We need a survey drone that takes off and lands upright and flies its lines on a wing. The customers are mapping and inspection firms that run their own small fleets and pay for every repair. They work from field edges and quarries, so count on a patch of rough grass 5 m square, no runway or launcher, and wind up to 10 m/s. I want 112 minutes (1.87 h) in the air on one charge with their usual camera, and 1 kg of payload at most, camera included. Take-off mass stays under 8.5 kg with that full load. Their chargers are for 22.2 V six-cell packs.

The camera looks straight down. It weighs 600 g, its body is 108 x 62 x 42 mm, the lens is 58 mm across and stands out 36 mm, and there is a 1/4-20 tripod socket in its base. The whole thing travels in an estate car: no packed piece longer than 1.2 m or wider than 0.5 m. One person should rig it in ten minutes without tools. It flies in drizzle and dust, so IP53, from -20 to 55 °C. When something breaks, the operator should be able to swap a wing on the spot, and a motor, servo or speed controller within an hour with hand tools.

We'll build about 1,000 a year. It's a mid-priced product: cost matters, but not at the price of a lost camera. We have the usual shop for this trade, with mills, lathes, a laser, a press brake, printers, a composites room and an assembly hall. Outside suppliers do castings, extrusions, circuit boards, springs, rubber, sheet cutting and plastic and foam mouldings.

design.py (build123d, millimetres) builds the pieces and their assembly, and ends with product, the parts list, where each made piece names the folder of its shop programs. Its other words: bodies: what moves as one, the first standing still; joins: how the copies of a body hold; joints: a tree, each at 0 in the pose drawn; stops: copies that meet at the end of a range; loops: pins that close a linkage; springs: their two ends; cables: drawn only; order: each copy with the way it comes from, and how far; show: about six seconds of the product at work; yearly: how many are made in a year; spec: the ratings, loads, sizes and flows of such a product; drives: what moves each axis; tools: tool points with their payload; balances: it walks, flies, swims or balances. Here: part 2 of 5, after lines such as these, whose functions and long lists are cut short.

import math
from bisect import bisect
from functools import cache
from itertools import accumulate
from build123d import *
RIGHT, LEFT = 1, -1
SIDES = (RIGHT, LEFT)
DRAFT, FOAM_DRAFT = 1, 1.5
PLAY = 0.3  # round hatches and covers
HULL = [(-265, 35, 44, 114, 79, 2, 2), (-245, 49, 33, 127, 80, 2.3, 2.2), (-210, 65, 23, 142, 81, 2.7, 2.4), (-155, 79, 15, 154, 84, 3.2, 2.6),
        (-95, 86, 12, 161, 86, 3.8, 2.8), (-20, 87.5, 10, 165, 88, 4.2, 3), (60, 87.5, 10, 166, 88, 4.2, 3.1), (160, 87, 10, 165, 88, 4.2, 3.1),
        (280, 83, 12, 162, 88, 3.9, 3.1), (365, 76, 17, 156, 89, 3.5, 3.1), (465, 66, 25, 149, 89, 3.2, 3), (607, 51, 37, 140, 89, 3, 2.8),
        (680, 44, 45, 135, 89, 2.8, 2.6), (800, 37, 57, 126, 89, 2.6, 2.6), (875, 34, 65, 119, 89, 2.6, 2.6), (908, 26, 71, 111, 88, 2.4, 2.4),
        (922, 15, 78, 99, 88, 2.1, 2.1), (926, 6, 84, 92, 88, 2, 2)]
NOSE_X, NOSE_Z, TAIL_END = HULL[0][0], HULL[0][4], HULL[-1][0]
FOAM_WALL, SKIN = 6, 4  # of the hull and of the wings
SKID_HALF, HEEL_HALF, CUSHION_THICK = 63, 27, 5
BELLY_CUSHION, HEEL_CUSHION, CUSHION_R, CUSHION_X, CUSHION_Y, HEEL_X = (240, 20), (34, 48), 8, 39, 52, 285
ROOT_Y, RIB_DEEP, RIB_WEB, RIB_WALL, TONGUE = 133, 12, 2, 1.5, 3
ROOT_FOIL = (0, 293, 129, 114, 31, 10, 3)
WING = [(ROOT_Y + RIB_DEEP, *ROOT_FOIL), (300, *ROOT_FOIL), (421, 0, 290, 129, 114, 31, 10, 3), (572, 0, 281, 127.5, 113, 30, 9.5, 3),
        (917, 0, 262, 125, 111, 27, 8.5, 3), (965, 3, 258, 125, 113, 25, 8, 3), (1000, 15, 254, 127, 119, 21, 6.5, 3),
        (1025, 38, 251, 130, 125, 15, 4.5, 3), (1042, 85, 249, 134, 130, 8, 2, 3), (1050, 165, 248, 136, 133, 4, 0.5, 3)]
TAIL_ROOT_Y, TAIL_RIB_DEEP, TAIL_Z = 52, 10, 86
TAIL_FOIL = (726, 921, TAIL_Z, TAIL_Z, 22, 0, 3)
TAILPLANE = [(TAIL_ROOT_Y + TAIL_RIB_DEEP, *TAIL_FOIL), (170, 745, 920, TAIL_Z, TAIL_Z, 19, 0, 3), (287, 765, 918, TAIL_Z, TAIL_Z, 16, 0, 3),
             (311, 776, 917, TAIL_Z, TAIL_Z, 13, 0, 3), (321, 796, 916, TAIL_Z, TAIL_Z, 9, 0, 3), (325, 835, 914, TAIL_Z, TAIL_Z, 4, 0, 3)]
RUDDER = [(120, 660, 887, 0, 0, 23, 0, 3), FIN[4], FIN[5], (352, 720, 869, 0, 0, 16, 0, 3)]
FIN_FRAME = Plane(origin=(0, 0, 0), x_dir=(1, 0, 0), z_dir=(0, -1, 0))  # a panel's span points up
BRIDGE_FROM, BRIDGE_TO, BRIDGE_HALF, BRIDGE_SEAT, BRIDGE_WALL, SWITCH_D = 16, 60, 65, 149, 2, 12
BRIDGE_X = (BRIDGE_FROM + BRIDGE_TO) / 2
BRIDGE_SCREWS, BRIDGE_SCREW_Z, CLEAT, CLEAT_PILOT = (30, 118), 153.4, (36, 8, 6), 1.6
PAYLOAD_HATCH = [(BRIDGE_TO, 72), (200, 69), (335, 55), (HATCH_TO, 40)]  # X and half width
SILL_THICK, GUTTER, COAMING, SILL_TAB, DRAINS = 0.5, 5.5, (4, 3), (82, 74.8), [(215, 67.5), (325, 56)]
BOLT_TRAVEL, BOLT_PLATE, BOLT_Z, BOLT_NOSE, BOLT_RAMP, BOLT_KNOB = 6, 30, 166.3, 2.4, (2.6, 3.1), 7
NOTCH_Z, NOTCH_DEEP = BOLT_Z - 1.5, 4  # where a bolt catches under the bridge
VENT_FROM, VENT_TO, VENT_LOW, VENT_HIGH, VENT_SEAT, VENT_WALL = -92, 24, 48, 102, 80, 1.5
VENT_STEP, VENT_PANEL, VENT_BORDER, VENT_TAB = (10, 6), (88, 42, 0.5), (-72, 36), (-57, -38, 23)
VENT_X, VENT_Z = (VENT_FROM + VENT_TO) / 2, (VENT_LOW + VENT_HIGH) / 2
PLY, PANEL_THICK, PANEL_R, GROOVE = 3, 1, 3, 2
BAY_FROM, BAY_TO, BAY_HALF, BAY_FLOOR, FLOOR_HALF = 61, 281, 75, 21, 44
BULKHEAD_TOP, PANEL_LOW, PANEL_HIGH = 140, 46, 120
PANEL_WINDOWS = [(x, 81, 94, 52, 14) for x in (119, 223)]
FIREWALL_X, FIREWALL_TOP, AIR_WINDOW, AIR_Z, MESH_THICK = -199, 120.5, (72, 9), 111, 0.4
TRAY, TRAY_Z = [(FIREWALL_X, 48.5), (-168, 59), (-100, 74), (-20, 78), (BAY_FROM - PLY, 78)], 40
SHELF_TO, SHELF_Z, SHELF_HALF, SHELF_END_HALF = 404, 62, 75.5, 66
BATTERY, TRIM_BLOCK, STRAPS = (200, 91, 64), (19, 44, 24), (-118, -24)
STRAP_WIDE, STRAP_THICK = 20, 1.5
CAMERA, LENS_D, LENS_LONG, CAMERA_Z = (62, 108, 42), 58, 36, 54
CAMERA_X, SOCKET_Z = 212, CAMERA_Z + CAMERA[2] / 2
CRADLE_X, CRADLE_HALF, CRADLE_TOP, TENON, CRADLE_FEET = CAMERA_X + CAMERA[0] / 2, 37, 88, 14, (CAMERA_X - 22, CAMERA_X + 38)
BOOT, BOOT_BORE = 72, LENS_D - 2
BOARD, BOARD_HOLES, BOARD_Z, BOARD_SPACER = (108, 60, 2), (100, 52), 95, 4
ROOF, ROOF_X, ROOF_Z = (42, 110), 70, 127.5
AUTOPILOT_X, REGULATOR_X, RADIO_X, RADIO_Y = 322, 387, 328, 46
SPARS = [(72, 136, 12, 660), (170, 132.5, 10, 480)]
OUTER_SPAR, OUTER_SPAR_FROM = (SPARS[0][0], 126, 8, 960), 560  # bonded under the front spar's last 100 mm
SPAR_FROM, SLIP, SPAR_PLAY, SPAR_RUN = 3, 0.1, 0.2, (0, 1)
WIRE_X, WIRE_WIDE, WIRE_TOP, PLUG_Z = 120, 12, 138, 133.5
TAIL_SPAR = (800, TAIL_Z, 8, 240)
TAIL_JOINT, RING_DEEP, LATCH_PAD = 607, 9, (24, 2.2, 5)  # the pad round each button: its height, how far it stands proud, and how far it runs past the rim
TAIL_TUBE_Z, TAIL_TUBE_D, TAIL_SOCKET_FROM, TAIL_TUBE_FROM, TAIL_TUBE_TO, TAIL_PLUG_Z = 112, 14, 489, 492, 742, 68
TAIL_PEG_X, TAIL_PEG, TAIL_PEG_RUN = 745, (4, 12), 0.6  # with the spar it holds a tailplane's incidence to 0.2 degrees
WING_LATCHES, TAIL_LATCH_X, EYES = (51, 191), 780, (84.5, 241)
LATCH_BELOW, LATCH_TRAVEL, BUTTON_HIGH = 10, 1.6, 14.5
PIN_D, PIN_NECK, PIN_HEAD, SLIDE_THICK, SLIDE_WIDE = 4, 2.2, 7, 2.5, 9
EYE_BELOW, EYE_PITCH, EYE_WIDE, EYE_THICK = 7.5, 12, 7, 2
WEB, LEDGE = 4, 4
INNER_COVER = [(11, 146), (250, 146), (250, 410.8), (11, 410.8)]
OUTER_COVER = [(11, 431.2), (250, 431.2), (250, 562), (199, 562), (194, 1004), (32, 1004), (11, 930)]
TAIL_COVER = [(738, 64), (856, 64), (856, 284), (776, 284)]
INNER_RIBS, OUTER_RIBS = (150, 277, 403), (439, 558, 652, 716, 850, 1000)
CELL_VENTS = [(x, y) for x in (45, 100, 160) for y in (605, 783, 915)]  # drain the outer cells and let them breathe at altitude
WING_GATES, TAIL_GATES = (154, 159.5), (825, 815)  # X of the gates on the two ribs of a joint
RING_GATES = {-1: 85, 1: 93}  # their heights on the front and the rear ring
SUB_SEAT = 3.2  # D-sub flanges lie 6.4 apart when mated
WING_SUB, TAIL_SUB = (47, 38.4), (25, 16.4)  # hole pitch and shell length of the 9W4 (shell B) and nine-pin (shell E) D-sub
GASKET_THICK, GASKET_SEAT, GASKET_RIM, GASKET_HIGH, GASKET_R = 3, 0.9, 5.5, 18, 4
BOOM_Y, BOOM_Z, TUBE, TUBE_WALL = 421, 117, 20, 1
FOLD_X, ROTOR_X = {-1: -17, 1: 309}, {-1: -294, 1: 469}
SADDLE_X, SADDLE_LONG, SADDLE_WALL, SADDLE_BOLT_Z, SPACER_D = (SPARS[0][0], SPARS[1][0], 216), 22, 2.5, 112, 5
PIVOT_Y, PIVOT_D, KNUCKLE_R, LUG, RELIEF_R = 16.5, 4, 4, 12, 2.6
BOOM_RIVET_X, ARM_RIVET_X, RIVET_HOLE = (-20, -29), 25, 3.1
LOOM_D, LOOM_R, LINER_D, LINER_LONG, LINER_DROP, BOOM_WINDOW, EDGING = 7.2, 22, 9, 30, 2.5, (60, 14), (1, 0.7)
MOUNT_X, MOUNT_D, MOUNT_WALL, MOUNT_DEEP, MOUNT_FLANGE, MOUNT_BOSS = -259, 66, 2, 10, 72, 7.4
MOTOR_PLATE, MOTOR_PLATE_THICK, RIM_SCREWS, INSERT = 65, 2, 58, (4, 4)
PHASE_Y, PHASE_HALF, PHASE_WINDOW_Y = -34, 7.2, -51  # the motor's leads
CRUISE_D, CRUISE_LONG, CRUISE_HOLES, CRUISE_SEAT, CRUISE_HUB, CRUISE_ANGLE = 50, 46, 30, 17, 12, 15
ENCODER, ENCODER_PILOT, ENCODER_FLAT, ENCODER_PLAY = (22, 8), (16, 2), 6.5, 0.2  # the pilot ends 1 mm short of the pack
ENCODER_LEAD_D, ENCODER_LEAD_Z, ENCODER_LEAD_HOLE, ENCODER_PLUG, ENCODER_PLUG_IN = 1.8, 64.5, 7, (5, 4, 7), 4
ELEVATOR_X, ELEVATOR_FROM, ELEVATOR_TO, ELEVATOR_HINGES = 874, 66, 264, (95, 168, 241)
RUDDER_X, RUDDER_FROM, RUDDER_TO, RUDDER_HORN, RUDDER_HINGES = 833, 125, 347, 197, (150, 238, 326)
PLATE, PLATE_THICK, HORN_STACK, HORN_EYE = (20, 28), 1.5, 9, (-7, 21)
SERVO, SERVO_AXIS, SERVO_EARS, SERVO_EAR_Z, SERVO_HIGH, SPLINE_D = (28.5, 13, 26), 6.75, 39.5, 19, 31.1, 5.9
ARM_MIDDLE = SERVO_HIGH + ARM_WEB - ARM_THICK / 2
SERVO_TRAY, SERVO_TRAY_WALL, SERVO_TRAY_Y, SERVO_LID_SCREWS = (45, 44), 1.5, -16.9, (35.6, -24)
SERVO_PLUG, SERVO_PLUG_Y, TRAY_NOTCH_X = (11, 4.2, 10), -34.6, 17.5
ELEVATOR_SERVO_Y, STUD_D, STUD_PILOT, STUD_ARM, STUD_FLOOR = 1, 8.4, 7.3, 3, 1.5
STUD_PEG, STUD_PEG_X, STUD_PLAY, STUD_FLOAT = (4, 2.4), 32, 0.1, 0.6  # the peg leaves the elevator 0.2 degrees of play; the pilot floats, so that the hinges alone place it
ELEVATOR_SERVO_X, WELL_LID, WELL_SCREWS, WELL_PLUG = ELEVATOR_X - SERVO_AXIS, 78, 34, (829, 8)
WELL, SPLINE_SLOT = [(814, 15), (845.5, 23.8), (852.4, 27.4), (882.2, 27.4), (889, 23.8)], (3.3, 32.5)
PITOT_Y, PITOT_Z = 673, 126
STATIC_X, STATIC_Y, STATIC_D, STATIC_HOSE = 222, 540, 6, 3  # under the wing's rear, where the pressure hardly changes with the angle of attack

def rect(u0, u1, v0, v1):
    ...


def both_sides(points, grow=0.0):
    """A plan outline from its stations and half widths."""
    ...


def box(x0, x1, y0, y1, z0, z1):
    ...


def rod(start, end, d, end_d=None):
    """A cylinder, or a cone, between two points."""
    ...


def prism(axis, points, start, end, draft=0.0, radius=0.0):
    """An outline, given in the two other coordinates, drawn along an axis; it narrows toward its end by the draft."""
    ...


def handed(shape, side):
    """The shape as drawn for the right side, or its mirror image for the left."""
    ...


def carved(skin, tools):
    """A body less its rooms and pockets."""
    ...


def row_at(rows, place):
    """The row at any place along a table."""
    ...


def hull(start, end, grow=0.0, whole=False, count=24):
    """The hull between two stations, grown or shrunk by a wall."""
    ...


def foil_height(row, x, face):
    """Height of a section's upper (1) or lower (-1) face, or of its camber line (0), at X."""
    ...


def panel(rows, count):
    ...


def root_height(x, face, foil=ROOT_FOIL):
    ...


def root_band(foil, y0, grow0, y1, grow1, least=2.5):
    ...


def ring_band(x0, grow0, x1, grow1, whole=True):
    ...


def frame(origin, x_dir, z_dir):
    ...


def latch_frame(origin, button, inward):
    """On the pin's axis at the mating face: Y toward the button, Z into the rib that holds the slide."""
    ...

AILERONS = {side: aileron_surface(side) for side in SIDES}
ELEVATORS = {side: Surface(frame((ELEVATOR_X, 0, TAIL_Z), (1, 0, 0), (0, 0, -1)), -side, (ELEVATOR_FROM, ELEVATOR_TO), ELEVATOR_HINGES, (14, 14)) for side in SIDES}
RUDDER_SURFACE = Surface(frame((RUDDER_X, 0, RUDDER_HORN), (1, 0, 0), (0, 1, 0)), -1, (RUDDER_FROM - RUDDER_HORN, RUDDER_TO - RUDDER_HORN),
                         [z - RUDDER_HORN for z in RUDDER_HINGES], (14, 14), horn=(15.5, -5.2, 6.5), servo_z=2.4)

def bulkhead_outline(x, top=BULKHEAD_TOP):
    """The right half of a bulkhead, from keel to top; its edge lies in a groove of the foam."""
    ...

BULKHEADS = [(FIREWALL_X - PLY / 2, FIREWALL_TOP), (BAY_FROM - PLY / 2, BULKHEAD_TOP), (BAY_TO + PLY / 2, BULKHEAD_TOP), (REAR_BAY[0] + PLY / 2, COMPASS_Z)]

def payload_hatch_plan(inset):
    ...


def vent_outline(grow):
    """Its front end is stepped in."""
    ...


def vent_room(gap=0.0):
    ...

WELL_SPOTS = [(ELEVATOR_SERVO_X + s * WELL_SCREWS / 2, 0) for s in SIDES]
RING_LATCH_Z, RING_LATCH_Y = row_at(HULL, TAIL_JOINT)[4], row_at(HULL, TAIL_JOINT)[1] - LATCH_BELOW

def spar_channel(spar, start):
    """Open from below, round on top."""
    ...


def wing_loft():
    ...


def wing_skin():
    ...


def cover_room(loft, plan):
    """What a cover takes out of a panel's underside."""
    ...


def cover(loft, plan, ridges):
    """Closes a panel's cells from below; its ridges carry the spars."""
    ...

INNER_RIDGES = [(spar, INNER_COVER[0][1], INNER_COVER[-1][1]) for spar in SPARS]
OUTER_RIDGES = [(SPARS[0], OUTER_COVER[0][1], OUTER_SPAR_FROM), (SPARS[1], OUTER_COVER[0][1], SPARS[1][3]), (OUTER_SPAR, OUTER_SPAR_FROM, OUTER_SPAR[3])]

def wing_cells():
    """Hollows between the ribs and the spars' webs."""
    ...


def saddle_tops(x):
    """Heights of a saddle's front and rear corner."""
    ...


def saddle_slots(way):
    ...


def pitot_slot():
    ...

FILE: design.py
@cache
def wing_rooms(side):
    """Channels and pockets in the underside of the right wing; only that wing carries the pitot."""
    surface, top, half, window = AILERONS[RIGHT], BOOM_Z + TUBE / 2, TUBE / 2, BOOM_WINDOW[0] / 2 + 2
    lead = surface.in_tray(TRAY_NOTCH_X, SERVO_TRAY_Y - SERVO_TRAY[1] / 2)
    rooms = [
        cover_room(wing_loft(), INNER_COVER[:2] + OUTER_COVER[2:]), *wing_cells(),
        *(spar_channel(spar, ROOT_Y) for spar in SPARS), spar_channel(OUTER_SPAR, SPARS[0][3] - 1),
        prism("Z", rect(WIRE_X - WIRE_WIDE / 2 - 0.3, WIRE_X + WIRE_WIDE / 2 + 0.3, ROOT_Y, SPARS[0][3]), 105, WIRE_TOP, 0.7),
        prism("Z", rect(WIRE_X - 21.3, WIRE_X + 21.3, ROOT_Y, 162.3), 105, PLUG_Z + 6.5, 0.7),
        prism("Z", rect(WIRE_X - 12, WIRE_X + 12, INNER_RIBS[1] - WEB, INNER_RIBS[1] + WEB), 105, WIRE_TOP + 2, 0.7),
        prism("Z", rect(WIRE_X - window, WIRE_X + window, BOOM_Y - 23, BOOM_Y + half + 0.2), 105, WIRE_TOP + 2.5, 0.7, 3),
        prism("Z", rect(WIRE_X, lead.X + 4, lead.Y - 26, lead.Y + 3), 105, 128, FOAM_DRAFT),
        prism("Z", rect(-20, 320, BOOM_Y - half - 0.4, BOOM_Y + half + 0.4), 100, top, 0.8),
        prism("Z", rect(235, 320, BOOM_Y - half - 0.2, BOOM_Y + half + 0.2), 110, 140, 0.6),
        prism("Z", rect(-20, FOLD_X[-1] - BOOM_RIVET_X[1] + 5, BOOM_Y - 5, BOOM_Y + 5), 110, top + 1.6, FOAM_DRAFT),
        *saddle_slots(-1), *saddle_slots(1), surface.tray_pocket(), *surface.hinge_pockets()]
    if side == RIGHT:
        rooms += [pitot_slot(),
                  prism("Z", rect(17.5, 42.5, PITOT_Y - 7.6, PITOT_Y + 7.6), 105, PITOT_Z + 6, 1),
                  prism("Z", rect(40, WIRE_X, PITOT_Y - 4.5, PITOT_Y + 4.5), 105, PITOT_Z + 8, FOAM_DRAFT),
                  prism("Z", rect(SPARS[1][0] - WEB, SPARS[1][0] + WEB, STATIC_Y - 3, STATIC_Y + 3), 105, PITOT_Z + 3, FOAM_DRAFT)]
    return rooms


def make_wing(side):
    with BuildPart() as wing:
        add(handed(carved(wing_skin(), wing_rooms(side)), side))
    return wing.part


def make_right_wing():
    return make_wing(RIGHT)


def make_left_wing():
    return make_wing(LEFT)


def make_right_inner_cover():
    return carved(cover(wing_loft(), INNER_COVER, INNER_RIDGES), saddle_slots(-1))


def make_left_inner_cover():
    return handed(make_right_inner_cover(), LEFT)


STATIC_PORT = Pos(STATIC_X, STATIC_Y, foil_height(row_at(WING, STATIC_Y), STATIC_X, -1))


def outer_cover_windows(side):
    windows = [AILERONS[RIGHT].tray_pocket(), *saddle_slots(1), *(prism("Z", rect(x - 2, x + 2, y - 2, y + 2), 105, 130, FOAM_DRAFT) for x, y in CELL_VENTS)]
    return windows + [pitot_slot(), STATIC_PORT * rod((0, 0, -2), (0, 0, SKIN + 2), STATIC_D + 0.3, STATIC_D)] * (side == RIGHT)


def make_right_outer_cover():
    return carved(cover(wing_loft(), OUTER_COVER, OUTER_RIDGES), outer_cover_windows(RIGHT))


def make_left_outer_cover():
    return handed(carved(cover(wing_loft(), OUTER_COVER, OUTER_RIDGES), outer_cover_windows(LEFT)), LEFT)


def aileron_skin():
    with BuildPart() as skin:
        add(wing_loft())
        add(AILERONS[RIGHT].blank(), mode=Mode.INTERSECT)
        add(AILERONS[RIGHT].horn_seats()[1], mode=Mode.SUBTRACT)
    return skin.part


def aileron_rooms():
    return AILERONS[RIGHT].hinge_pockets() + AILERONS[RIGHT].horn_seats()[0]


def make_right_aileron():
    return carved(aileron_skin(), aileron_rooms())


def make_left_aileron():
    return handed(make_right_aileron(), LEFT)


@cache
def tailplane_loft():
    return panel(TAILPLANE, 16)


def tailplane_skin():
    rim = TAIL_ROOT_Y + TAIL_RIB_DEEP
    with BuildPart() as skin:
        add(tailplane_loft())
        add(root_band(TAIL_FOIL, rim + 1, -1.2, rim - 2, -1.25, 3) & box(700, ELEVATOR_X - 12, 0, 90, 0, 200))
        add(ELEVATORS[RIGHT].gap(), mode=Mode.SUBTRACT)
        add(box(ELEVATOR_X - 7, 950, 0, ELEVATOR_FROM + 1, 0, 200), mode=Mode.SUBTRACT)
    return skin.part


def tailplane_rooms():
    (front, root), (back, _), _, (tip_front, tip) = TAIL_COVER
    x, root, tip = TAIL_SPAR[0], root + LEDGE, tip - LEDGE
    plans = [[(front + LEDGE + 1, root), (x - WEB / 2, root), (x - WEB / 2, tip), (tip_front + LEDGE, tip)], rect(x + WEB / 2, back - LEDGE, root, tip)]
    return [cover_room(tailplane_loft(), TAIL_COVER), *(prism("Z", plan, 70, 100, 0.6, 4) & (Pos(0, 0, -SKIN) * tailplane_loft()) for plan in plans),
            spar_channel(TAIL_SPAR, TAIL_ROOT_Y), *ELEVATORS[RIGHT].hinge_pockets()]


def make_right_tailplane():
    return carved(tailplane_skin(), tailplane_rooms())


def make_left_tailplane():
    return handed(make_right_tailplane(), LEFT)


def make_right_tailplane_cover():
    return cover(tailplane_loft(), TAIL_COVER, [])


def make_left_tailplane_cover():
    return handed(make_right_tailplane_cover(), LEFT)


def elevator_tongue(grow=0.0):
    return [(ELEVATOR_X + 9 - grow, TAIL_Z - 3.6 - grow), (ELEVATOR_X + 27 + grow, TAIL_Z - 1.9 - grow),
            (ELEVATOR_X + 27 + grow, TAIL_Z + 1.9 + grow), (ELEVATOR_X + 9 - grow, TAIL_Z + 3.6 + grow)]


def elevator_skin():
    with BuildPart() as skin:
        add(tailplane_loft())
        add(ELEVATORS[RIGHT].blank(), mode=Mode.INTERSECT)
        add(prism("Y", elevator_tongue(), ELEVATOR_FROM + 1, ELEVATOR_FROM - 7))
    return skin.part


def make_right_elevator():
    return carved(elevator_skin(), ELEVATORS[RIGHT].hinge_pockets())


def make_left_elevator():
    return handed(make_right_elevator(), LEFT)


def rudder_skin():
    with BuildPart() as skin:
        add(FIN_FRAME * panel(RUDDER, 6))
        add(RUDDER_SURFACE.blank(), mode=Mode.INTERSECT)
        add(prism("Y", [(872, RUDDER_FROM - 1), (892, RUDDER_FROM - 1), (892, RUDDER_FROM + 32)], -10, 10), mode=Mode.SUBTRACT)
        add(RUDDER_SURFACE.horn_seats()[1], mode=Mode.SUBTRACT)
    return skin.part


def rudder_rooms():
    return RUDDER_SURFACE.hinge_pockets() + RUDDER_SURFACE.horn_seats()[0]


def make_rudder():
    return carved(rudder_skin(), rudder_rooms())


# Latches of the wings, tail and tailplanes
WING_LATCH_FRAMES = {side: [latch_frame((x, side * ROOT_Y, root_height(x, 1) - LATCH_BELOW), (0, 0, 1), (0, side, 0)) for x in WING_LATCHES] for side in SIDES}
TAIL_LATCH_FRAMES = {side: latch_frame((TAIL_LATCH_X, side * TAIL_ROOT_Y, root_height(TAIL_LATCH_X, -1, TAIL_FOIL) + LATCH_BELOW), (0, 0, -1), (0, side, 0)) for side in SIDES}
RING_LATCH_FRAMES = [latch_frame((TAIL_JOINT, side * RING_LATCH_Y, RING_LATCH_Z), (0, side, 0), (1, 0, 0)) for side in SIDES]

LATCHES = [*WING_LATCH_FRAMES[RIGHT], *WING_LATCH_FRAMES[LEFT], *RING_LATCH_FRAMES, *TAIL_LATCH_FRAMES.values()]
EYE_FRAMES = {side: [latch_frame((x, side * ROOT_Y, root_height(x, 1) - EYE_BELOW), (0, 0, 1), (0, side, 0)) for x in EYES] for side in SIDES}
# Connectors: Z points from the socket to the plug
SUB_FRAMES = {side: frame((WIRE_X, side * ROOT_Y, PLUG_Z), (1, 0, 0), (0, side, 0)) for side in SIDES}
TAIL_SUB_FRAME = frame((TAIL_JOINT, 0, TAIL_PLUG_Z), (0, 1, 0), (1, 0, 0))
FLIP = Rot(180, 0, 0)


def pin_hole(place):
    return place * rod((0, 0, 1), (0, 0, -RIB_WEB - 0.5), PIN_D + 0.04)


def slide_openings(place):
    return [place * rod((0, 0, -1), (0, 0, RIB_WEB + 0.5), PIN_D + 0.3), place * prism("Z", rect(-3, 3, 6, 16), 15, RIB_WEB, DRAFT)]


def gasket_outline(sub, grow=0.0):
    x, y = sub[0] / 2 + GASKET_RIM + grow, GASKET_HIGH / 2 + grow
    return rect(-x, x, -y, y)


def sub_pad(place, sub):
    return place * prism("Z", gasket_outline(sub, 1.4), 1, SUB_SEAT, DRAFT, GASKET_R + 1.4)


def sub_openings(place, sub):
    """The gasket's recess, two countersunk holes in its floor, and the shell's window."""
    holes = [rod((s * sub[0] / 2, 0, GASKET_SEAT), (s * sub[0] / 2, 0, GASKET_SEAT + deep), *d) for s in SIDES for deep, d in ((1.76, (6.72, 3.2)), (3, (3.2,)))]
    return [place * h for h in (prism("Z", gasket_outline(sub, 0.2), -0.5, GASKET_SEAT, DRAFT, GASKET_R + 0.2), *holes,
                                prism("Z", rect(-sub[1] / 2 - 1.1, sub[1] / 2 + 1.1, -5.4, 5.4), -0.5, 4, DRAFT, 2))]


def collar(start, end, d):
    return rod(start, end, d + 2.8, d + 2.6)


def oval(x, z, run, start, end, d, end_d):
    """A cone along Y, drawn out along X by the run."""
    with BuildPart() as solid:
        with BuildSketch(Plane(origin=(x, start, z), x_dir=(1, 0, 0), z_dir=(0, end - start, 0))):
            if run:
                SlotCenterToCenter(run, d)
            else:
                Circle(d / 2)
        extrude(amount=abs(end - start), taper=math.degrees(math.atan((d - end_d) / 2 / abs(end - start))))
    return solid.part


def spar_collars(way, more):
    """The collars of a wing joint's rib, and their holes; a cross tube is 2 more across than its spar."""
    seats = [(x, z, run, d + more) for (x, z, d, _), run in zip(SPARS, SPAR_RUN)]
    return ([oval(x, z, run, ROOT_Y + way, ROOT_Y + 7 * way, d + 2.8, d + 2.68) for x, z, run, d in seats],
            [oval(x, z, run, ROOT_Y + 8 * way, ROOT_Y - way, d + SPAR_PLAY + 0.18, d + SPAR_PLAY) for x, z, run, d in seats])


def dimple(spot, inward):
    """Clears the gate of the piece that lies opposite."""
    return rod(spot, Vector(spot) + Vector(inward) * 0.6, 6, 4.6)


def root_cap(foil, face, rim, dimple_x):
    """A web with a flange all round, which closes the end of a foam panel."""
    way, z = math.copysign(1, rim - face), root_height(dimple_x, 0, foil)
    return carved(root_band(foil, face, 0.2, rim, 0.4), [root_band(foil, face + way * RIB_WEB, 0.23 - RIB_WALL, rim + way, 0.42 - RIB_WALL, 1.2),
                                                         dimple((dimple_x, face, z), (0, way, 0))])


def make_right_root_rib():
    socket, (collars, holes) = SUB_FRAMES[RIGHT] * FLIP, spar_collars(-1, 2)
    with BuildPart() as rib:
        add(root_cap(ROOT_FOIL, ROOT_Y, ROOT_Y - RIB_DEEP, WING_GATES[1]))
        add(sub_pad(socket, WING_SUB))
        add(collars)
        for eye in EYE_FRAMES[RIGHT]:
            add(eye * prism("Z", rect(-5, 5, -5, EYE_BELOW - 1.2), -1, -3.6, DRAFT))
            add(eye * rod((0, 0, -1), (0, 0, -8.8), 4.6, 4.3))
            add([eye * prism("Z", rect(-3.7, 3.7, -3.7, 14), 0.5, -2, DRAFT), eye * rod((0, 0, 0), (0, 0, -10), 1.5, 1.7)], mode=Mode.SUBTRACT)
        add(holes, mode=Mode.SUBTRACT)
        add(sub_openings(socket, WING_SUB) + [pin_hole(place) for place in WING_LATCH_FRAMES[RIGHT]], mode=Mode.SUBTRACT)
    return rib.part


def make_left_root_rib():
    return handed(make_right_root_rib(), LEFT)


def make_right_wing_rib():
    collars, holes = spar_collars(1, 0)
    with BuildPart() as rib:
        add(root_cap(ROOT_FOIL, ROOT_Y, ROOT_Y + RIB_DEEP, WING_GATES[0]))
        add(sub_pad(SUB_FRAMES[RIGHT], WING_SUB))
        add(collars)
        add(holes, mode=Mode.SUBTRACT)
        add(sub_openings(SUB_FRAMES[RIGHT], WING_SUB), mode=Mode.SUBTRACT)
        for place in WING_LATCH_FRAMES[RIGHT]:
            add(slide_openings(place), mode=Mode.SUBTRACT)
    return rib.part


def make_left_wing_rib():
    return handed(make_right_wing_rib(), LEFT)


def tail_peg_seat():
    return rod((TAIL_PEG_X, TAIL_ROOT_Y + 1, TAIL_Z), (TAIL_PEG_X, TAIL_ROOT_Y - TAIL_PEG[1] / 2, TAIL_Z), TAIL_PEG[0] + 0.14, TAIL_PEG[0] + 0.04)


def make_right_tail_rib():
    x, z, d, _ = TAIL_SPAR
    with BuildPart() as rib:
        add(root_cap(TAIL_FOIL, TAIL_ROOT_Y, TAIL_ROOT_Y - TAIL_RIB_DEEP, TAIL_GATES[1]))
        add(collar((x, TAIL_ROOT_Y - 1, z), (x, TAIL_ROOT_Y - 6, z), d + 2))
        add(rod((x, TAIL_ROOT_Y + 1, z), (x, TAIL_ROOT_Y - 7, z), d + 2.04, d + 2.2), mode=Mode.SUBTRACT)
        add(rod((ELEVATOR_X, TAIL_ROOT_Y + 1, z), (ELEVATOR_X, TAIL_ROOT_Y - 7, z), STUD_D + 0.3), mode=Mode.SUBTRACT)
        add(collar((TAIL_PEG_X, TAIL_ROOT_Y - 1, z), (TAIL_PEG_X, TAIL_ROOT_Y - TAIL_PEG[1] / 2 - RIB_WALL, z), TAIL_PEG[0] + 0.6))
        add([pin_hole(TAIL_LATCH_FRAMES[RIGHT]), tail_peg_seat()], mode=Mode.SUBTRACT)
    return rib.part


def make_left_tail_rib():
    return handed(make_right_tail_rib(), LEFT)


def make_right_tailplane_rib():
    x, z, d, _ = TAIL_SPAR
    with BuildPart() as rib:
        add(root_cap(TAIL_FOIL, TAIL_ROOT_Y, TAIL_ROOT_Y + TAIL_RIB_DEEP, TAIL_GATES[0]))
        add(prism("Y", rect(ELEVATOR_X - 7.3, 950, 0, 200), TAIL_ROOT_Y + TAIL_RIB_DEEP + 1, TAIL_ROOT_Y - 1, DRAFT), mode=Mode.SUBTRACT)
        add(collar((x, TAIL_ROOT_Y + 1, z), (x, TAIL_ROOT_Y + 6, z), d))
        add([rod((x, TAIL_ROOT_Y - 1, z), (x, TAIL_ROOT_Y + 7, z), d + 0.04, d + 0.2), *slide_openings(TAIL_LATCH_FRAMES[RIGHT])], mode=Mode.SUBTRACT)
        add(oval(TAIL_PEG_X, z, TAIL_PEG_RUN, TAIL_ROOT_Y + 1, TAIL_ROOT_Y + 5, TAIL_PEG[0] + 3.4, TAIL_PEG[0] + 3.3))
        add(oval(TAIL_PEG_X, z, TAIL_PEG_RUN, TAIL_ROOT_Y + 6, TAIL_ROOT_Y - 1, TAIL_PEG[0] + SLIP + 0.12, TAIL_PEG[0] + SLIP - 0.02), mode=Mode.SUBTRACT)
    return rib.part


def make_left_tailplane_rib():
    return handed(make_right_tailplane_rib(), LEFT)


def ring_cap(way, rim_grow):
    rim = TAIL_JOINT + way * RING_DEEP
    return carved(ring_band(TAIL_JOINT, 0, rim, rim_grow), [ring_band(TAIL_JOINT + way * RIB_WEB, rim_grow / 5 - RIB_WALL, rim + way, rim_grow - RIB_WALL + 0.05),
                                                            dimple((TAIL_JOINT, 0, RING_GATES[-way]), (way, 0, 0))])


def ring_windows(way):
    plans = [[(14, 97), (40, 97), (36, 118), (24, 128), (14, 130)], [(6, 79), (30, 79), (30, 92), (6, 92)], [(4, 44), (22, 48), (36, 62), (36, 74), (23, 74), (23, 56), (4, 56)]]
    return [prism("X", [(s * y, z) for y, z in plan], TAIL_JOINT - way, TAIL_JOINT + way * 3, DRAFT, 3) for s in SIDES for plan in plans]


def make_fuselage_ring():
    socket = TAIL_SUB_FRAME * FLIP
    with BuildPart() as ring:
        add(ring_cap(-1, 1.1))
        add([sub_pad(socket, TAIL_SUB), collar((TAIL_JOINT - 1, 0, TAIL_TUBE_Z), (TAIL_JOINT - 6, 0, TAIL_TUBE_Z), TAIL_TUBE_D + 2)])
        add(rod((TAIL_JOINT + 1, 0, TAIL_TUBE_Z), (TAIL_JOINT - 7, 0, TAIL_TUBE_Z), TAIL_TUBE_D + 2.04, TAIL_TUBE_D + 2.2), mode=Mode.SUBTRACT)
        add(sub_openings(socket, TAIL_SUB) + ring_windows(-1) + [pin_hole(place) for place in RING_LATCH_FRAMES], mode=Mode.SUBTRACT)
    return ring.part


def make_tail_ring():
    (high, proud, past), flank, rim = LATCH_PAD, RING_LATCH_Y + LATCH_BELOW, TAIL_JOINT + RING_DEEP
    with BuildPart() as ring:
        add(ring_cap(1, 0.16))
        add([prism("X", rect(s * (flank - 0.7), s * (flank + proud), RING_LATCH_Z - high / 2, RING_LATCH_Z + high / 2), rim, end, DRAFT) for s in SIDES for end in (TAIL_JOINT + 1, rim + past)])
        add([sub_pad(TAIL_SUB_FRAME, TAIL_SUB), collar((TAIL_JOINT + 1, 0, TAIL_TUBE_Z), (TAIL_JOINT + 6, 0, TAIL_TUBE_Z), TAIL_TUBE_D)])
        add(rod((TAIL_JOINT - 1, 0, TAIL_TUBE_Z), (TAIL_JOINT + 7, 0, TAIL_TUBE_Z), TAIL_TUBE_D + 0.04, TAIL_TUBE_D + 0.2), mode=Mode.SUBTRACT)
        add(sub_openings(TAIL_SUB_FRAME, TAIL_SUB) + ring_windows(1), mode=Mode.SUBTRACT)
        for place in RING_LATCH_FRAMES:
            add(slide_openings(place), mode=Mode.SUBTRACT)
    return ring.part


def turned(points):
    """A solid of revolution about Z from its radii and heights."""
    with BuildPart() as solid:
        with BuildSketch(Plane.XZ):
            Polygon(*points, align=None)
        revolve(axis=Axis.Z)
    return solid.part


PIN_PROFILE = [(0, -3.5), (PIN_HEAD / 2, -3.5), (PIN_HEAD / 2, -RIB_WEB), (PIN_D / 2, -RIB_WEB), (PIN_D / 2, 1.8), (PIN_NECK / 2, 1.8), (PIN_NECK / 2, 5),
               (PIN_D / 2, 5), (PIN_D / 2, 5.5), (0.7, 7.8), (0, 7.8)]


def make_latch_pin():
    return turned(PIN_PROFILE)


def make_latch_slide():
    half, foot = SLIDE_WIDE / 2, -8.5 + LATCH_TRAVEL
    right = [(1.7, -3.5), (1.7, foot), (half, foot), (half, 5.5), (2.5, 5.5), (2.5, BUTTON_HIGH)]
    with BuildPart() as slide:
        with BuildSketch(Plane.XY.offset(RIB_WEB + 0.1)) as outline:
            Polygon(*right, *[(-x, y) for x, y in reversed(right)], align=None)
            fillet(outline.vertices().group_by(Axis.Y)[-1], 1.5)
            with Locations((0, 2.8 - PIN_NECK / 2)):
                SlotOverall(5.6, PIN_D + 0.5, rotation=90, mode=Mode.SUBTRACT)
        extrude(amount=SLIDE_THICK)
    return slide.part


def make_latch_case():
    half, back = SLIDE_WIDE / 2 + 0.2, RIB_WEB + SLIDE_THICK + 0.3
    with BuildPart() as case:
        add(prism("Z", rect(-half - 1.2, half + 1.2, -9.7, 6.7), RIB_WEB, back + 1.2, DRAFT, 0.8))
        add(box(-2.6, 2.6, 6, LATCH_BELOW - 0.2, back, back + 1.2))
        add(prism("Z", rect(-2.6, 2.6, LATCH_BELOW - 1.4, LATCH_BELOW - 0.2), back + 1.2, RING_DEEP - 0.2, DRAFT))
        add([box(-half, half, -8.5, 5.5, 0, back), box(-2.7, 2.7, 0, 8, 0, back), rod((0, 0, 0), (0, 0, 8), PIN_D + 0.6)], mode=Mode.SUBTRACT)
    return case.part


def coil(outer, wire, length):
    with BuildPart() as spring:
        with BuildSketch():
            Circle(outer / 2)
            Circle(outer / 2 - wire, mode=Mode.SUBTRACT)
        extrude(amount=length)
    return spring.part


# Springs: outer diameter, wire, fitted length
LATCH_SPRING, BOLT_SPRING, CATCH_SPRING = (2.6, 0.3, 5), (3.4, 0.3, 12.5), (4.5, 0.5, 5.5)


def make_latch_spring():
    return coil(*LATCH_SPRING)


def make_bolt_spring():
    return coil(*BOLT_SPRING)


def make_catch_spring():
    return coil(*CATCH_SPRING)


def hanging_eye_blank():
    with BuildPart() as eye:
        with BuildSketch():
            with Locations((0, EYE_PITCH / 2)):
                SlotCenterToCenter(EYE_PITCH, EYE_WIDE, rotation=90)
            with Locations((0, EYE_PITCH)):
                Circle(1.6, mode=Mode.SUBTRACT)
        extrude(amount=-EYE_THICK)
    return eye.part


def make_hanging_eye():
    with BuildPart() as eye:
        add(hanging_eye_blank())
        CounterSinkHole(1.1, 2, 3, 90)
    return eye.part


# Covers and fittings of the fuselage
def bridge_room(inset, low, high=180):
    return prism("Z", rect(BRIDGE_FROM + inset, BRIDGE_TO - inset, inset - BRIDGE_HALF, BRIDGE_HALF - inset), low, high, DRAFT, 3.5 - inset)


def bridge_notches():
    """The hatches' bolts catch under their roofs."""
    return [prism("Z", rect(x - NOTCH_DEEP, x + NOTCH_DEEP, -5.5, 5.5), BRIDGE_SEAT - 1, NOTCH_Z, 3) for x in (BRIDGE_FROM, BRIDGE_TO)]


BRIDGE_SPOTS = [(BRIDGE_X + sx * BRIDGE_SCREWS[0] / 2, sy * BRIDGE_SCREWS[1] / 2) for sy in SIDES for sx in SIDES]


def bridge_holes():
    return [Pos(x, y, BRIDGE_SCREW_Z) * turned([(0, -7), (1.1, -7), (1.2, -0.8), (2, 0), (2.15, 0), (2.3, 7), (0, 7)]) for x, y in BRIDGE_SPOTS]


def make_hatch_bridge():
    crown = row_at(HULL, BRIDGE_X)[3] + 0.5
    skin = hull(0, 80, whole=True, count=5)
    with BuildPart() as bridge:
        add((Pos(0, 0, 0.5) * skin) & bridge_room(0, BRIDGE_SEAT))
        add((Pos(0, 0, 0.5 - BRIDGE_WALL) * skin) & bridge_room(BRIDGE_WALL, BRIDGE_SEAT - 1), mode=Mode.SUBTRACT)
        for x, y in BRIDGE_SPOTS:
            add(prism("Z", rect(x - 3.3, x + 3.3, y - math.copysign(3.3, y), y + math.copysign(5, y)), BRIDGE_SCREW_Z + 5, BRIDGE_SEAT, DRAFT) & (Pos(0, 0, -0.5) * skin))
        add([*bridge_notches(), *bridge_holes()], mode=Mode.SUBTRACT)
        add([rod((BRIDGE_X, 0, crown - depth), (BRIDGE_X, 0, crown + 1), d) for depth, d in ((5, SWITCH_D + 0.1), (0.5, SWITCH_D + 2.2))], mode=Mode.SUBTRACT)
    return bridge.part


def make_bolt_plate():
    with BuildPart() as plate:
        add(prism("Z", rect(PLAY, BOLT_PLATE, -BOLT_PLATE / 2, BOLT_PLATE / 2), -1.5, 0, DRAFT, 1.5))
        add(prism("Z", rect(PLAY + 0.2, 28, -5.7, 5.7), -1.5, -5.5, DRAFT))
        add(prism("Z", rect(-2, 26.5, -4.3, 4.3), -6, -1.5, DRAFT), mode=Mode.SUBTRACT)
        add(box(8, 13 + BOLT_TRAVEL, -2.2, 2.2, -2, 1), mode=Mode.SUBTRACT)
    return plate.part


def make_hatch_bolt():
    """Its ramp spans all that overlaps the bridge, so the hatch shuts with a push."""
    with BuildPart() as bolt:
        side = [(BOLT_RAMP[0] - BOLT_NOSE, -5.3), (14, -5.3), (14, -1.7), (-BOLT_NOSE, -1.7), (-BOLT_NOSE, BOLT_RAMP[1] - 5.3)]
        add(prism("Y", side, -4, 4) & prism("Z", rect(-4, 14, -4, 4), -5.3, 0, DRAFT))
        add(prism("Z", rect(8, 13, -2, 2), -1.7, BOLT_KNOB, DRAFT, 0.8))
    return bolt.part


def make_vent_cover():
    skin, (long, high, proud) = hull(VENT_FROM - 20, VENT_TO + 20, count=7), VENT_PANEL
    inside = prism("Y", vent_outline(-VENT_WALL), VENT_SEAT - 1, 95, DRAFT, 1.5)
    with BuildPart() as cover:
        add((Pos(0, 1.2, 0) * skin) & vent_room())
        add((Pos(0, 1.2 + proud, 0) * skin) & prism("Y", rect(VENT_X - long / 2, VENT_X + long / 2, VENT_Z - high / 2, VENT_Z + high / 2), VENT_SEAT, 95, DRAFT, 2))
        add((Pos(0, 1.2 - VENT_WALL, 0) * skin) & inside, mode=Mode.SUBTRACT)
        with BuildSketch(Plane.XZ.offset(-70)):
            with Locations((VENT_X, VENT_Z)):
                with GridLocations(27, 8, 3, 5):
                    SlotOverall(23, 3)
        extrude(amount=-25, mode=Mode.SUBTRACT)
        mirror(about=Plane.XZ, mode=Mode.REPLACE)
    return cover.part


def lead_slot():
    """Lets the cruise motor's leads pass clear of its bell.."""
    return Rot(0, 0, 135) * prism("Z", rect(25, 40, -PHASE_HALF, PHASE_HALF), 4, MOUNT_DEEP + 1, -3)


def insert_holes():
    """Tapered, for heat-set M3 inserts."""
    return [place * rod((0, 0, 0), (0, 0, MOUNT_DEEP), INSERT[0] + 0.02, INSERT[0] - 0.18) for place in PolarLocations(RIM_SCREWS / 2, 4)]


def make_nose_mount():
    """A ring that is bonded in the nose; the motor passes between its four bosses."""
    r, rim, wall = MOUNT_D / 2, MOUNT_DEEP, MOUNT_WALL
    with BuildPart() as mount:
        add(turned([(r - wall - 0.2, 0), (r - 0.15, 0), (r, rim - wall), (MOUNT_FLANGE / 2, rim - wall), (MOUNT_FLANGE / 2, rim), (r - wall, rim)]))
        with BuildSketch():
            with PolarLocations(RIM_SCREWS / 2, 4):
                Circle(MOUNT_BOSS / 2)
        extrude(amount=rim, taper=0.6)
        add([*insert_holes(), lead_slot()], mode=Mode.SUBTRACT)
    return mount.part


def make_motor_plate():
    """Carries the cruise motor, and comes out forward with it."""
    with BuildPart() as plate:
        with BuildSketch():
            Circle(MOTOR_PLATE / 2)
            Circle(10.5, mode=Mode.SUBTRACT)
            for circle in (CRUISE_HOLES, RIM_SCREWS):
                with PolarLocations(circle / 2, 4):
                    Circle(1.6, mode=Mode.SUBTRACT)
            with PolarLocations(21.5, 4, 45):
                SlotOverall(21, 11, rotation=90, mode=Mode.SUBTRACT)
        extrude(amount=MOTOR_PLATE_THICK)
    return plate.part


def saddle_end(x):
    """The end at which a saddle is tallest and thickest."""
    return math.copysign(SADDLE_LONG / 2, root_height(x + 1, 1) - root_height(x - 1, 1))


def make_saddle(x):
    """Two cheeks that reach up into the wing, and a strap under the boom; about the boom's axis."""
    half, rise = TUBE / 2 + 0.02, saddle_end(x)
    out = half + SADDLE_WALL
    tops = [z - BOOM_Z for z in saddle_tops(x)]
    with BuildPart() as saddle:
        add(prism("X", [(-out, -out), (out, -out), (out, 40), (half, 40), (half, -half), (-half, -half), (-half, 40), (-out, 40)], rise, -rise, 0.55))
        add(prism("Y", [(-SADDLE_LONG / 2, tops[0]), (SADDLE_LONG / 2, tops[1]), (SADDLE_LONG / 2, 45), (-SADDLE_LONG / 2, 45)], -20, 20), mode=Mode.SUBTRACT)
    return saddle.part


def saddle_holes(x):
    return [(SADDLE_BOLT_Z - BOOM_Z, 3.2)] + [(z - BOOM_Z, d + SLIP) for spar_x, z, d, _ in SPARS if spar_x == x]


def drilled_saddle(x):
    return carved(make_saddle(x), [rod((0, -20, z), (0, 20, z), d) for z, d in saddle_holes(x)])


def make_front_saddle():
    return drilled_saddle(SADDLE_X[0])


def make_middle_saddle():
    return drilled_saddle(SADDLE_X[1])


def make_rear_saddle():
    return drilled_saddle(SADDLE_X[2])


# Servo fittings and horns
def tray_outline(inset=0.0):
    return rect(inset - SERVO_TRAY[0] / 2, SERVO_TRAY[0] / 2 - inset, SERVO_TRAY_Y - SERVO_TRAY[1] / 2 + inset, SERVO_TRAY_Y + SERVO_TRAY[1] / 2 - inset)


def tray_notches():
    """The forward one lets the lead in."""
    wall = SERVO_TRAY_Y - SERVO_TRAY[1] / 2
    return [prism("Z", rect(s * TRAY_NOTCH_X - 2.2, s * TRAY_NOTCH_X + 2.2, wall - 4, wall + 3), SERVO[1] / 2 + 1, -2.5, 3) for s in SIDES]


def make_servo_tray():
    top, ear_y, end = SERVO[1] / 2, SERVO_EAR_Z + 1 - ARM_MIDDLE, SERVO[0] / 2 + 0.1
    with BuildPart() as tray:
        add(prism("Z", tray_outline(), top, -top - SERVO_TRAY_WALL, 0.6, 2))
        add(prism("Z", tray_outline(SERVO_TRAY_WALL), top, -top, 0.6, 0.8), mode=Mode.SUBTRACT)
        for s in SIDES:
            for y in (ear_y - 1.75, ear_y + 1.75):
                add(prism("Z", rect(s * end, s * (SERVO_TRAY[0] / 2 - 1), y - 0.65, y + 0.65), -top - 0.5, 0, 0.6))
            x, y = s * SERVO_LID_SCREWS[0] / 2, SERVO_LID_SCREWS[1]
            add([rod((x, y, -top - 0.5), (x, y, top), 4.3, 4), prism("Z", rect(x, s * (SERVO_TRAY[0] / 2 - 1), y - 0.6, y + 0.6), -top - 0.5, top - 1, 0.6)])
            add(rod((x, y, top), (x, y, top - 7.2), 1.68, 1.52), mode=Mode.SUBTRACT)
        add(tray_notches(), mode=Mode.SUBTRACT)
    return tray.part


def make_servo_lid():
    top = SERVO[1] / 2
    with BuildPart() as lid:
        add(prism("Z", tray_outline(), top, top + 1.6, DRAFT, 2))
        add(prism("Z", rect(-18, 18, -1.6, 1.6), top + 2, top - 1, DRAFT, 1), mode=Mode.SUBTRACT)
        with Locations(*[(s * SERVO_LID_SCREWS[0] / 2, SERVO_LID_SCREWS[1], top + 1.6) for s in SIDES]):
            CounterSinkHole(1.1, 2, 3, 90)
    return lid.part


def tail_tray_outline(inset=0.0):
    (front, half), (back, _) = WELL[1], WELL[-1]
    return rect(front + PLAY + inset, back - PLAY - inset, PLAY + inset - half, half - PLAY - inset)


def make_tail_servo_tray():
    """Open below: its ribs hold the ears of both elevator servos, and its tongue carries their sockets."""
    roof, rim, ear = TAIL_Z + SERVO[1] / 2, TAIL_Z - SERVO[1] / 2, ELEVATOR_SERVO_Y + SERVO_EAR_Z + 1
    (front, _), (back, half), end = tail_tray_outline()[0], tail_tray_outline()[2], SERVO[0] / 2 + 0.1
    with BuildPart() as tray:
        add(prism("Z", tail_tray_outline(), roof, roof + SERVO_TRAY_WALL, DRAFT))
        add(prism("Z", rect(WELL[0][0] + 3, front + 1, -13.5, 13.5), roof, roof + SERVO_TRAY_WALL, DRAFT))
        for way, edge in ((1, back), (-1, front)):
            add(prism("Z", rect(edge, edge - way * 1.45, -half, half), roof, rim, 0.6))
            add([prism("Z", rect(ELEVATOR_SERVO_X + way * end, edge - way * 0.5, s * y - 0.7, s * y + 0.7), roof, rim, 0.6) for s in SIDES for y in (ear - 1.75, ear + 1.75)])
        for x, y in WELL_SPOTS:
            way = math.copysign(1, x - ELEVATOR_SERVO_X)
            add(prism("Z", rect(x - way * 2.3, (back if way > 0 else front) - way * 0.5, y - 2.2, y + 2.2), roof, rim, 0.6))
            add(rod((x, y, rim), (x, y, rim + 7.2), 1.68, 1.52), mode=Mode.SUBTRACT)
        add([prism("Z", rect(front - 2, front + 3, s * WELL_PLUG[1] - 3.5, s * WELL_PLUG[1] + 3.5), rim - 1, TAIL_Z, 3) for s in SIDES], mode=Mode.SUBTRACT)
    return tray.part


def make_tail_servo_lid():
    """Its tabs close the slots through which the servos' splines come out."""
    rim, (half, reach) = TAIL_Z - SERVO[1] / 2, SPLINE_SLOT
    with BuildPart() as lid:
        add(prism("Z", both_sides(WELL[1:], -PLAY), rim, WELL_LID, DRAFT, 2))
        add(prism("Z", rect(ELEVATOR_X - half + PLAY, ELEVATOR_X + half - PLAY, PLAY - reach, reach - PLAY), rim, WELL_LID, DRAFT, 1))
        with Locations(*[Pos(x, y, WELL_LID) * FLIP for x, y in WELL_SPOTS]):
            CounterSinkHole(1.1, 2, 3, 90)
    return lid.part


def horn_blank():
    x, z = HORN_EYE
    with BuildPart() as horn:
        with BuildSketch(Plane.XZ):
            with BuildLine():
                Polyline((x - 3, z), (x - 3, HORN_STACK - 0.5), (8, HORN_STACK - 0.5), (8, HORN_STACK), (x + 3 * math.cos(math.pi / 4), z + 3 * math.sin(math.pi / 4)))
                ThreePointArc((x + 3 * math.cos(math.pi / 4), z + 3 * math.sin(math.pi / 4)), (x, z + 3), (x - 3, z))
            make_face()
        extrude(amount=2, both=True)
        add(prism("Z", rect(x - 2.95, 9, -1.12, 1.12), HORN_STACK - 0.5, z + 4, 0.55), mode=Mode.INTERSECT)
        add(prism("Z", rect(-PLATE[0] / 2, PLATE[0] / 2, -8, 8), HORN_STACK - PLATE_THICK, HORN_STACK, 0, 1))
        add(rod((0, 0, HORN_STACK - PLATE_THICK), (0, 0, PLATE_THICK), 4.6, 4.4))
        add(rod((0, 0, 0), (0, 0, HORN_STACK - 0.3), 1.6), mode=Mode.SUBTRACT)
    return horn.part


def make_horn():
    return carved(horn_blank(), [rod((HORN_EYE[0], -3, HORN_EYE[1]), (HORN_EYE[0], 3, HORN_EYE[1]), 2.1)])


def make_horn_plate():
    with BuildPart() as plate:
        add(prism("Z", rect(-PLATE[0] / 2, PLATE[0] / 2, -PLATE[1] / 2, PLATE[1] / 2), PLATE_THICK, 0, DRAFT, 1))
        with Locations(FLIP):
            CounterSinkHole(1.1, 2, 3, 90)
    return plate.part


ARM_FACE, HORN_NOSE = TAIL_ROOT_Y + 0.4, 6.3
HORN_FACE = ARM_FACE + STUD_ARM + 0.2


def elevator_profile():
    """Of the elevator's root, about its hinge line."""
    r, tip = HORN_NOSE, TAIL_FOIL[1] - ELEVATOR_X
    with BuildSketch() as profile:
        with BuildLine():
            Polyline((0, -r), (tip, -1.6), (tip, 1.6), (0, r))
            ThreePointArc((0, r), (-r, 0), (0, -r))
        make_face()
    return profile.sketch


def stud_peg(end_play=0.0, play=0.0):
    return rect(STUD_PEG_X - STUD_PEG[0] / 2 - end_play, STUD_PEG_X + STUD_PEG[0] / 2 + end_play, -(STUD_PEG[1] + play) / 2, (STUD_PEG[1] + play) / 2)


def make_elevator_horn():
    """The cap on the elevator's root; Z along the hinge line."""
    deep = ELEVATOR_FROM - HORN_FACE
    with BuildPart() as horn:
        extrude(Plane.XY.offset(deep) * elevator_profile(), -deep, taper=0.6)
        add(prism("Z", [(x - ELEVATOR_X, z - TAIL_Z) for x, z in elevator_tongue(0.1)], deep, 2, 0.6), mode=Mode.SUBTRACT)
        add(prism("Z", [(28.5, -2), (41, -0.9), (41, 0.9), (28.5, 2)], deep, 2, 0.6), mode=Mode.SUBTRACT)
        add(prism("Z", both_sides([(-4.6, 1.9), (-2, 4.5), (3, 4.5), (7.4, 3.9)]), deep, 2, 0.6), mode=Mode.SUBTRACT)
        add([rod((0, 0, -1), (0, 0, 3), STUD_PILOT + 2 * STUD_FLOAT), prism("Z", stud_peg(STUD_FLOAT + 0.2, STUD_PLAY), -1, 3)], mode=Mode.SUBTRACT)
    return horn.part


def servo_spline(start, end, grow=0.0):
    """The 25-tooth spline of standard servos."""
    radii = [SPLINE_D / 2 + grow - 0.25 * (k % 2) for k in range(50)]
    return prism("Z", [(r * math.cos(k * math.pi / 25), r * math.sin(k * math.pi / 25)) for k, r in enumerate(radii)], start, end)


def make_drive_stud():
    """Screwed on the servo's spline from outside; the pilot and the peg of its arm enter the elevator's horn. In the servo's coordinates."""
    start, floor, arm = SERVO[2] + 1.3, SERVO_HIGH + STUD_FLOOR, ARM_FACE - ELEVATOR_SERVO_Y
    face = arm + STUD_ARM
    with BuildPart() as stud:
        extrude(Plane.XY.offset(face) * elevator_profile(), -STUD_ARM, taper=DRAFT)
        add(rod((0, 0, start), (0, 0, arm), STUD_D - 0.45, STUD_D))
        add([rod((0, 0, face), (0, 0, face + 3.5), STUD_PILOT, STUD_PILOT - 0.07), prism("Z", stud_peg(), face, face + 3.5, 0.6, 0.6)])
        chamfer([edge for tip in stud.faces().group_by(Axis.Z)[-1] for edge in tip.edges()], 0.4)
        add([servo_spline(start, SERVO_HIGH, -0.02), rod((0, 0, start), (0, 0, floor), 2.7), rod((0, 0, floor), (0, 0, face + 4), 4.7, 5.2)], mode=Mode.SUBTRACT)
    return stud.part


# Flat pieces
def flat(outline, thick, windows=(), holes=(), radius=0.0):
    """A plate from its outline, rounded windows (x, y, width, height, radius) and holes (x, y, diameter)."""
    with BuildPart() as plate:
        with BuildSketch() as sketch:
            Polygon(*outline, align=None)
            if radius:
                fillet(sketch.vertices(), radius)
            for x, y, w, h, r in windows:
                with Locations((x, y)):
                    if r:
                        RectangleRounded(w, h, r, mode=Mode.SUBTRACT)
                    else:
                        Rectangle(w, h, mode=Mode.SUBTRACT)
            for x, y, d in holes:
                with Locations((x, y)):
                    Circle(d / 2, mode=Mode.SUBTRACT)
        extrude(amount=thick, dir=(0, 0, 1))
    return plate.part


def whole_bulkhead(x, top):
    right = bulkhead_outline(x, top)
    return right[:-1] + [(-y, z) for y, z in reversed(right[1:-1])]


BOARD_SCREWS = [(sy * BOARD_HOLES[0] / 2, BOARD_Z + sz * BOARD_HOLES[1] / 2) for sy in SIDES for sz in SIDES]


def encoder_pilot(play=0.0):
    """Round, with a flat that clocks it."""
    with BuildSketch() as pilot:
        Circle((ENCODER_PILOT[0] + play) / 2)
        split(bisect_by=Plane.YZ.offset(ENCODER_FLAT + play / 2), keep=Keep.BOTTOM)
    return pilot.sketch

def make_firewall():
    """Stops the pack short of the cruise motor, and seats the encoder on its axis; silicone closes the openings round the leads."""
    with BuildPart() as firewall:
        add(flat(whole_bulkhead(*BULKHEADS[0]), PLY, [(0, AIR_Z, *AIR_WINDOW, 4), (PHASE_WINDOW_Y, NOSE_Z, 8, 2 * PHASE_HALF + 1, 3)],
                 [(PHASE_WINDOW_Y, ENCODER_LEAD_Z, ENCODER_LEAD_HOLE)]))
        extrude(Pos(0, NOSE_Z) * encoder_pilot(ENCODER_PLAY), PLY, dir=(0, 0, 1), mode=Mode.SUBTRACT)
    return firewall.part


def make_front_bulkhead():
    """The pack's rear stop; the board's roof lies in its notch."""
    notch = (0, ROOF_Z + 10, ROOF[1] + 0.4, 20, 0)
    return flat(whole_bulkhead(*BULKHEADS[1]), PLY, [notch, (0, 35, 100, 24, 11), (0, BOARD_Z - 3, 84, 60, 5), *((s * 66, 88, 19, 64, 8) for s in SIDES)],
                [(y, z, 3.2) for y, z in BOARD_SCREWS])


def roof_outline():
    return rect(-ROOF[0] / 2, ROOF[0] / 2, -ROOF[1] / 2, ROOF[1] / 2)


def make_board_roof():
    """Sheds what drips from the seam of the hatch above."""
    return flat(roof_outline(), PANEL_THICK, radius=PANEL_R)


def make_rear_bulkhead():
    return flat(whole_bulkhead(*BULKHEADS[2]), PLY, [(0, 41, 104, 26, 12), (0, 98, 134, 62, 14)])


def make_tail_former():
    """Holds the front end of the tail's sleeve, and spreads its load round the hull."""
    return flat(whole_bulkhead(*BULKHEADS[3]), PLY, [(0, 67, 94, 58, 24), *((s * 29, TAIL_TUBE_Z - 2, 26, 14, 6) for s in SIDES)], [(0, TAIL_TUBE_Z, TAIL_TUBE_D + 2 + SPAR_PLAY)])


def make_bridge_cleat():
    """A bar that takes two of the hatch bridge's screws."""
    with BuildPart() as cleat:
        Box(*CLEAT)
        with GridLocations(BRIDGE_SCREWS[0], 0, 2, 1):
            Hole(CLEAT_PILOT / 2)
    return cleat.part


def flat_ring(outline, opening, thick):
    """A frame from the corners (x, y, radius) of its outline and of its opening."""
    with BuildPart() as ring:
        with BuildSketch() as sketch:
            for corners, mode in ((outline, Mode.ADD), (opening, Mode.SUBTRACT)):
                Polygon(*[(x, y) for x, y, _ in corners], align=None, mode=mode)
                for x, y, radius in corners:
                    fillet(sketch.vertices().sort_by_distance((x, y, 0))[0], radius)
        extrude(amount=thick, dir=(0, 0, 1))
    return ring.part


def cornered(points, radius):
    return [(x, y, radius) for x, y in points]


def coaming_cuts():
    return cornered(payload_hatch_plan(GUTTER), 6), cornered(payload_hatch_plan(GUTTER + COAMING[0]), 3)


def sill_cuts():
    """It bridges the pockets in the ledge; its tabs floor those of the side panels' ears."""
    (front, half), (x, y) = PAYLOAD_HATCH[0], SILL_TAB
    right = [(front + 1, y, 1), (x, y, 1), (x, half - 0.5, 1), *cornered(PAYLOAD_HATCH[1:], 6)]
    return right + [(u, -v, r) for u, v, r in reversed(right)], coaming_cuts()[1]


def make_hatch_sill():
    return flat_ring(*sill_cuts(), SILL_THICK)


def make_hatch_coaming():
    return flat_ring(*coaming_cuts(), COAMING[1])


def gasket_cuts(sub):
    return cornered(gasket_outline(sub), GASKET_R), cornered(rect(-sub[1] / 2 - 0.9, sub[1] / 2 + 0.9, -4.9, 4.9), 2.5)


def make_wing_gasket():
    return flat_ring(*gasket_cuts(WING_SUB), GASKET_THICK)


def make_tail_gasket():
    return flat_ring(*gasket_cuts(TAIL_SUB), GASKET_THICK)


def make_battery_tray():
    """The trim blocks stand on its spine."""
    slots = [(x, s * (BATTERY[1] / 2 + 1.5), STRAP_WIDE + 3, 4, 1.5) for x in STRAPS for s in SIDES]
    sides = [(-163, 24, 60, 32, 8), (21, 25, 62, 34, 8), (-71, 60, 44, 16, 6), (24, 61, 52, 20, 8)]
    return flat(both_sides(TRAY), PLY, [*slots, (sum(STRAPS) / 2, 0, 68, 82, 10), *((x, s * y, *size) for x, y, *size in sides for s in SIDES)])


def make_bay_floor():
    mortises = [(x, s * (CRADLE_HALF + PLY / 2), TENON + 0.4, PLY + 0.2, 0) for x in CRADLE_FEET for s in SIDES]
    return flat(rect(BAY_FROM, BAY_TO, -FLOOR_HALF, FLOOR_HALF), PLY, [(119, 0, 100, 72, 8), (263, 0, 22, 58, 8), *mortises], [(CAMERA_X, 0, LENS_D + 6)], 3)


def make_lens_boot():
    """Grips the lens and closes the belly round it."""
    return flat(rect(-BOOT / 2, BOOT / 2, -BOOT / 2, BOOT / 2), CUSHION_THICK, holes=[(0, 0, BOOT_BORE)], radius=CUSHION_R)


def make_cradle_cheek():
    """The camera stands on two of these; in the plane of X and Z."""
    front, back = CAMERA_X - CAMERA[0] / 2, CRADLE_FEET[1] + TENON
    feet = [p for x in CRADLE_FEET for p in ((x - TENON / 2, BAY_FLOOR), (x - TENON / 2, BAY_FLOOR - PLY), (x + TENON / 2, BAY_FLOOR - PLY), (x + TENON / 2, BAY_FLOOR))]
    outline = [(front, BAY_FLOOR), *feet, (back, BAY_FLOOR), (CRADLE_X + 11, CRADLE_TOP), (CRADLE_X + PLY, CRADLE_TOP),
               (CRADLE_X + PLY, CAMERA_Z - 6), (CRADLE_X - 0.2, CAMERA_Z - 6), (CRADLE_X - 0.2, CAMERA_Z), (front, CAMERA_Z)]
    return flat(outline, PLY, [(CAMERA_X, (BAY_FLOOR + CAMERA_Z) / 2, 50, 20, 6)])


def make_cradle_back():
    """Stands in a rebate of each cheek and carries the camera's screw; in the plane of Y and Z."""
    return flat(rect(-CRADLE_HALF - PLY, CRADLE_HALF + PLY, CAMERA_Z - 6, CRADLE_TOP), PLY, [(s * 22, SOCKET_Z - 7, 22, 26, 6) for s in SIDES], [(0, SOCKET_Z, 7)])


def make_avionics_shelf():
    return flat(both_sides([(BAY_TO + PLY, SHELF_HALF), (SHELF_TO, SHELF_END_HALF)]), PLY, [(AUTOPILOT_X, 0, 46, 28, 6), (360, 0, 12, 120, 5), (REGULATOR_X, 0, 22, 40, 6),
                                                                                       *((x, s * y, w, h, 5) for x, y, w, h in ((RADIO_X, RADIO_Y, 24, 14), (297, 48, 14, 38), (385, 45, 24, 28)) for s in SIDES)])


def side_panel_cuts():
    """Outline, windows and holes; an ear holds each cross tube."""
    (front, front_z, front_d, _), (rear, rear_z, rear_d, _) = SPARS
    a, b = front_d / 2 + 4.5, rear_d / 2 + 4.5
    outline = [(BAY_FROM, PANEL_LOW), (BAY_TO, PANEL_LOW), (BAY_TO, PANEL_HIGH), (rear + b, PANEL_HIGH), (rear + b, rear_z + b), (rear - b, rear_z + b), (rear - b, PANEL_HIGH),
               (front + a, PANEL_HIGH), (front + a, front_z + a), (BAY_FROM, front_z + a)]
    return outline, PANEL_WINDOWS, [(x, z, d + 2 + SPAR_PLAY) for x, z, d, _ in SPARS]


def make_side_panel():
    outline, windows, holes = side_panel_cuts()
    return flat(outline, PANEL_THICK, windows, holes, PANEL_R)


def make_belly_cushion():
    return brick((*BELLY_CUSHION, CUSHION_THICK), CUSHION_R)


def make_heel_cushion():
    return brick((*HEEL_CUSHION, CUSHION_THICK), CUSHION_R)


# Arm folds. Origin on the tubes' axis at the abutting faces; X toward the motor, Y outboard.
def relief():
    """Lets the cutter finish the abutting face beside the knuckle."""
    return Pos(0, PIVOT_Y - KNUCKLE_R - RELIEF_R)
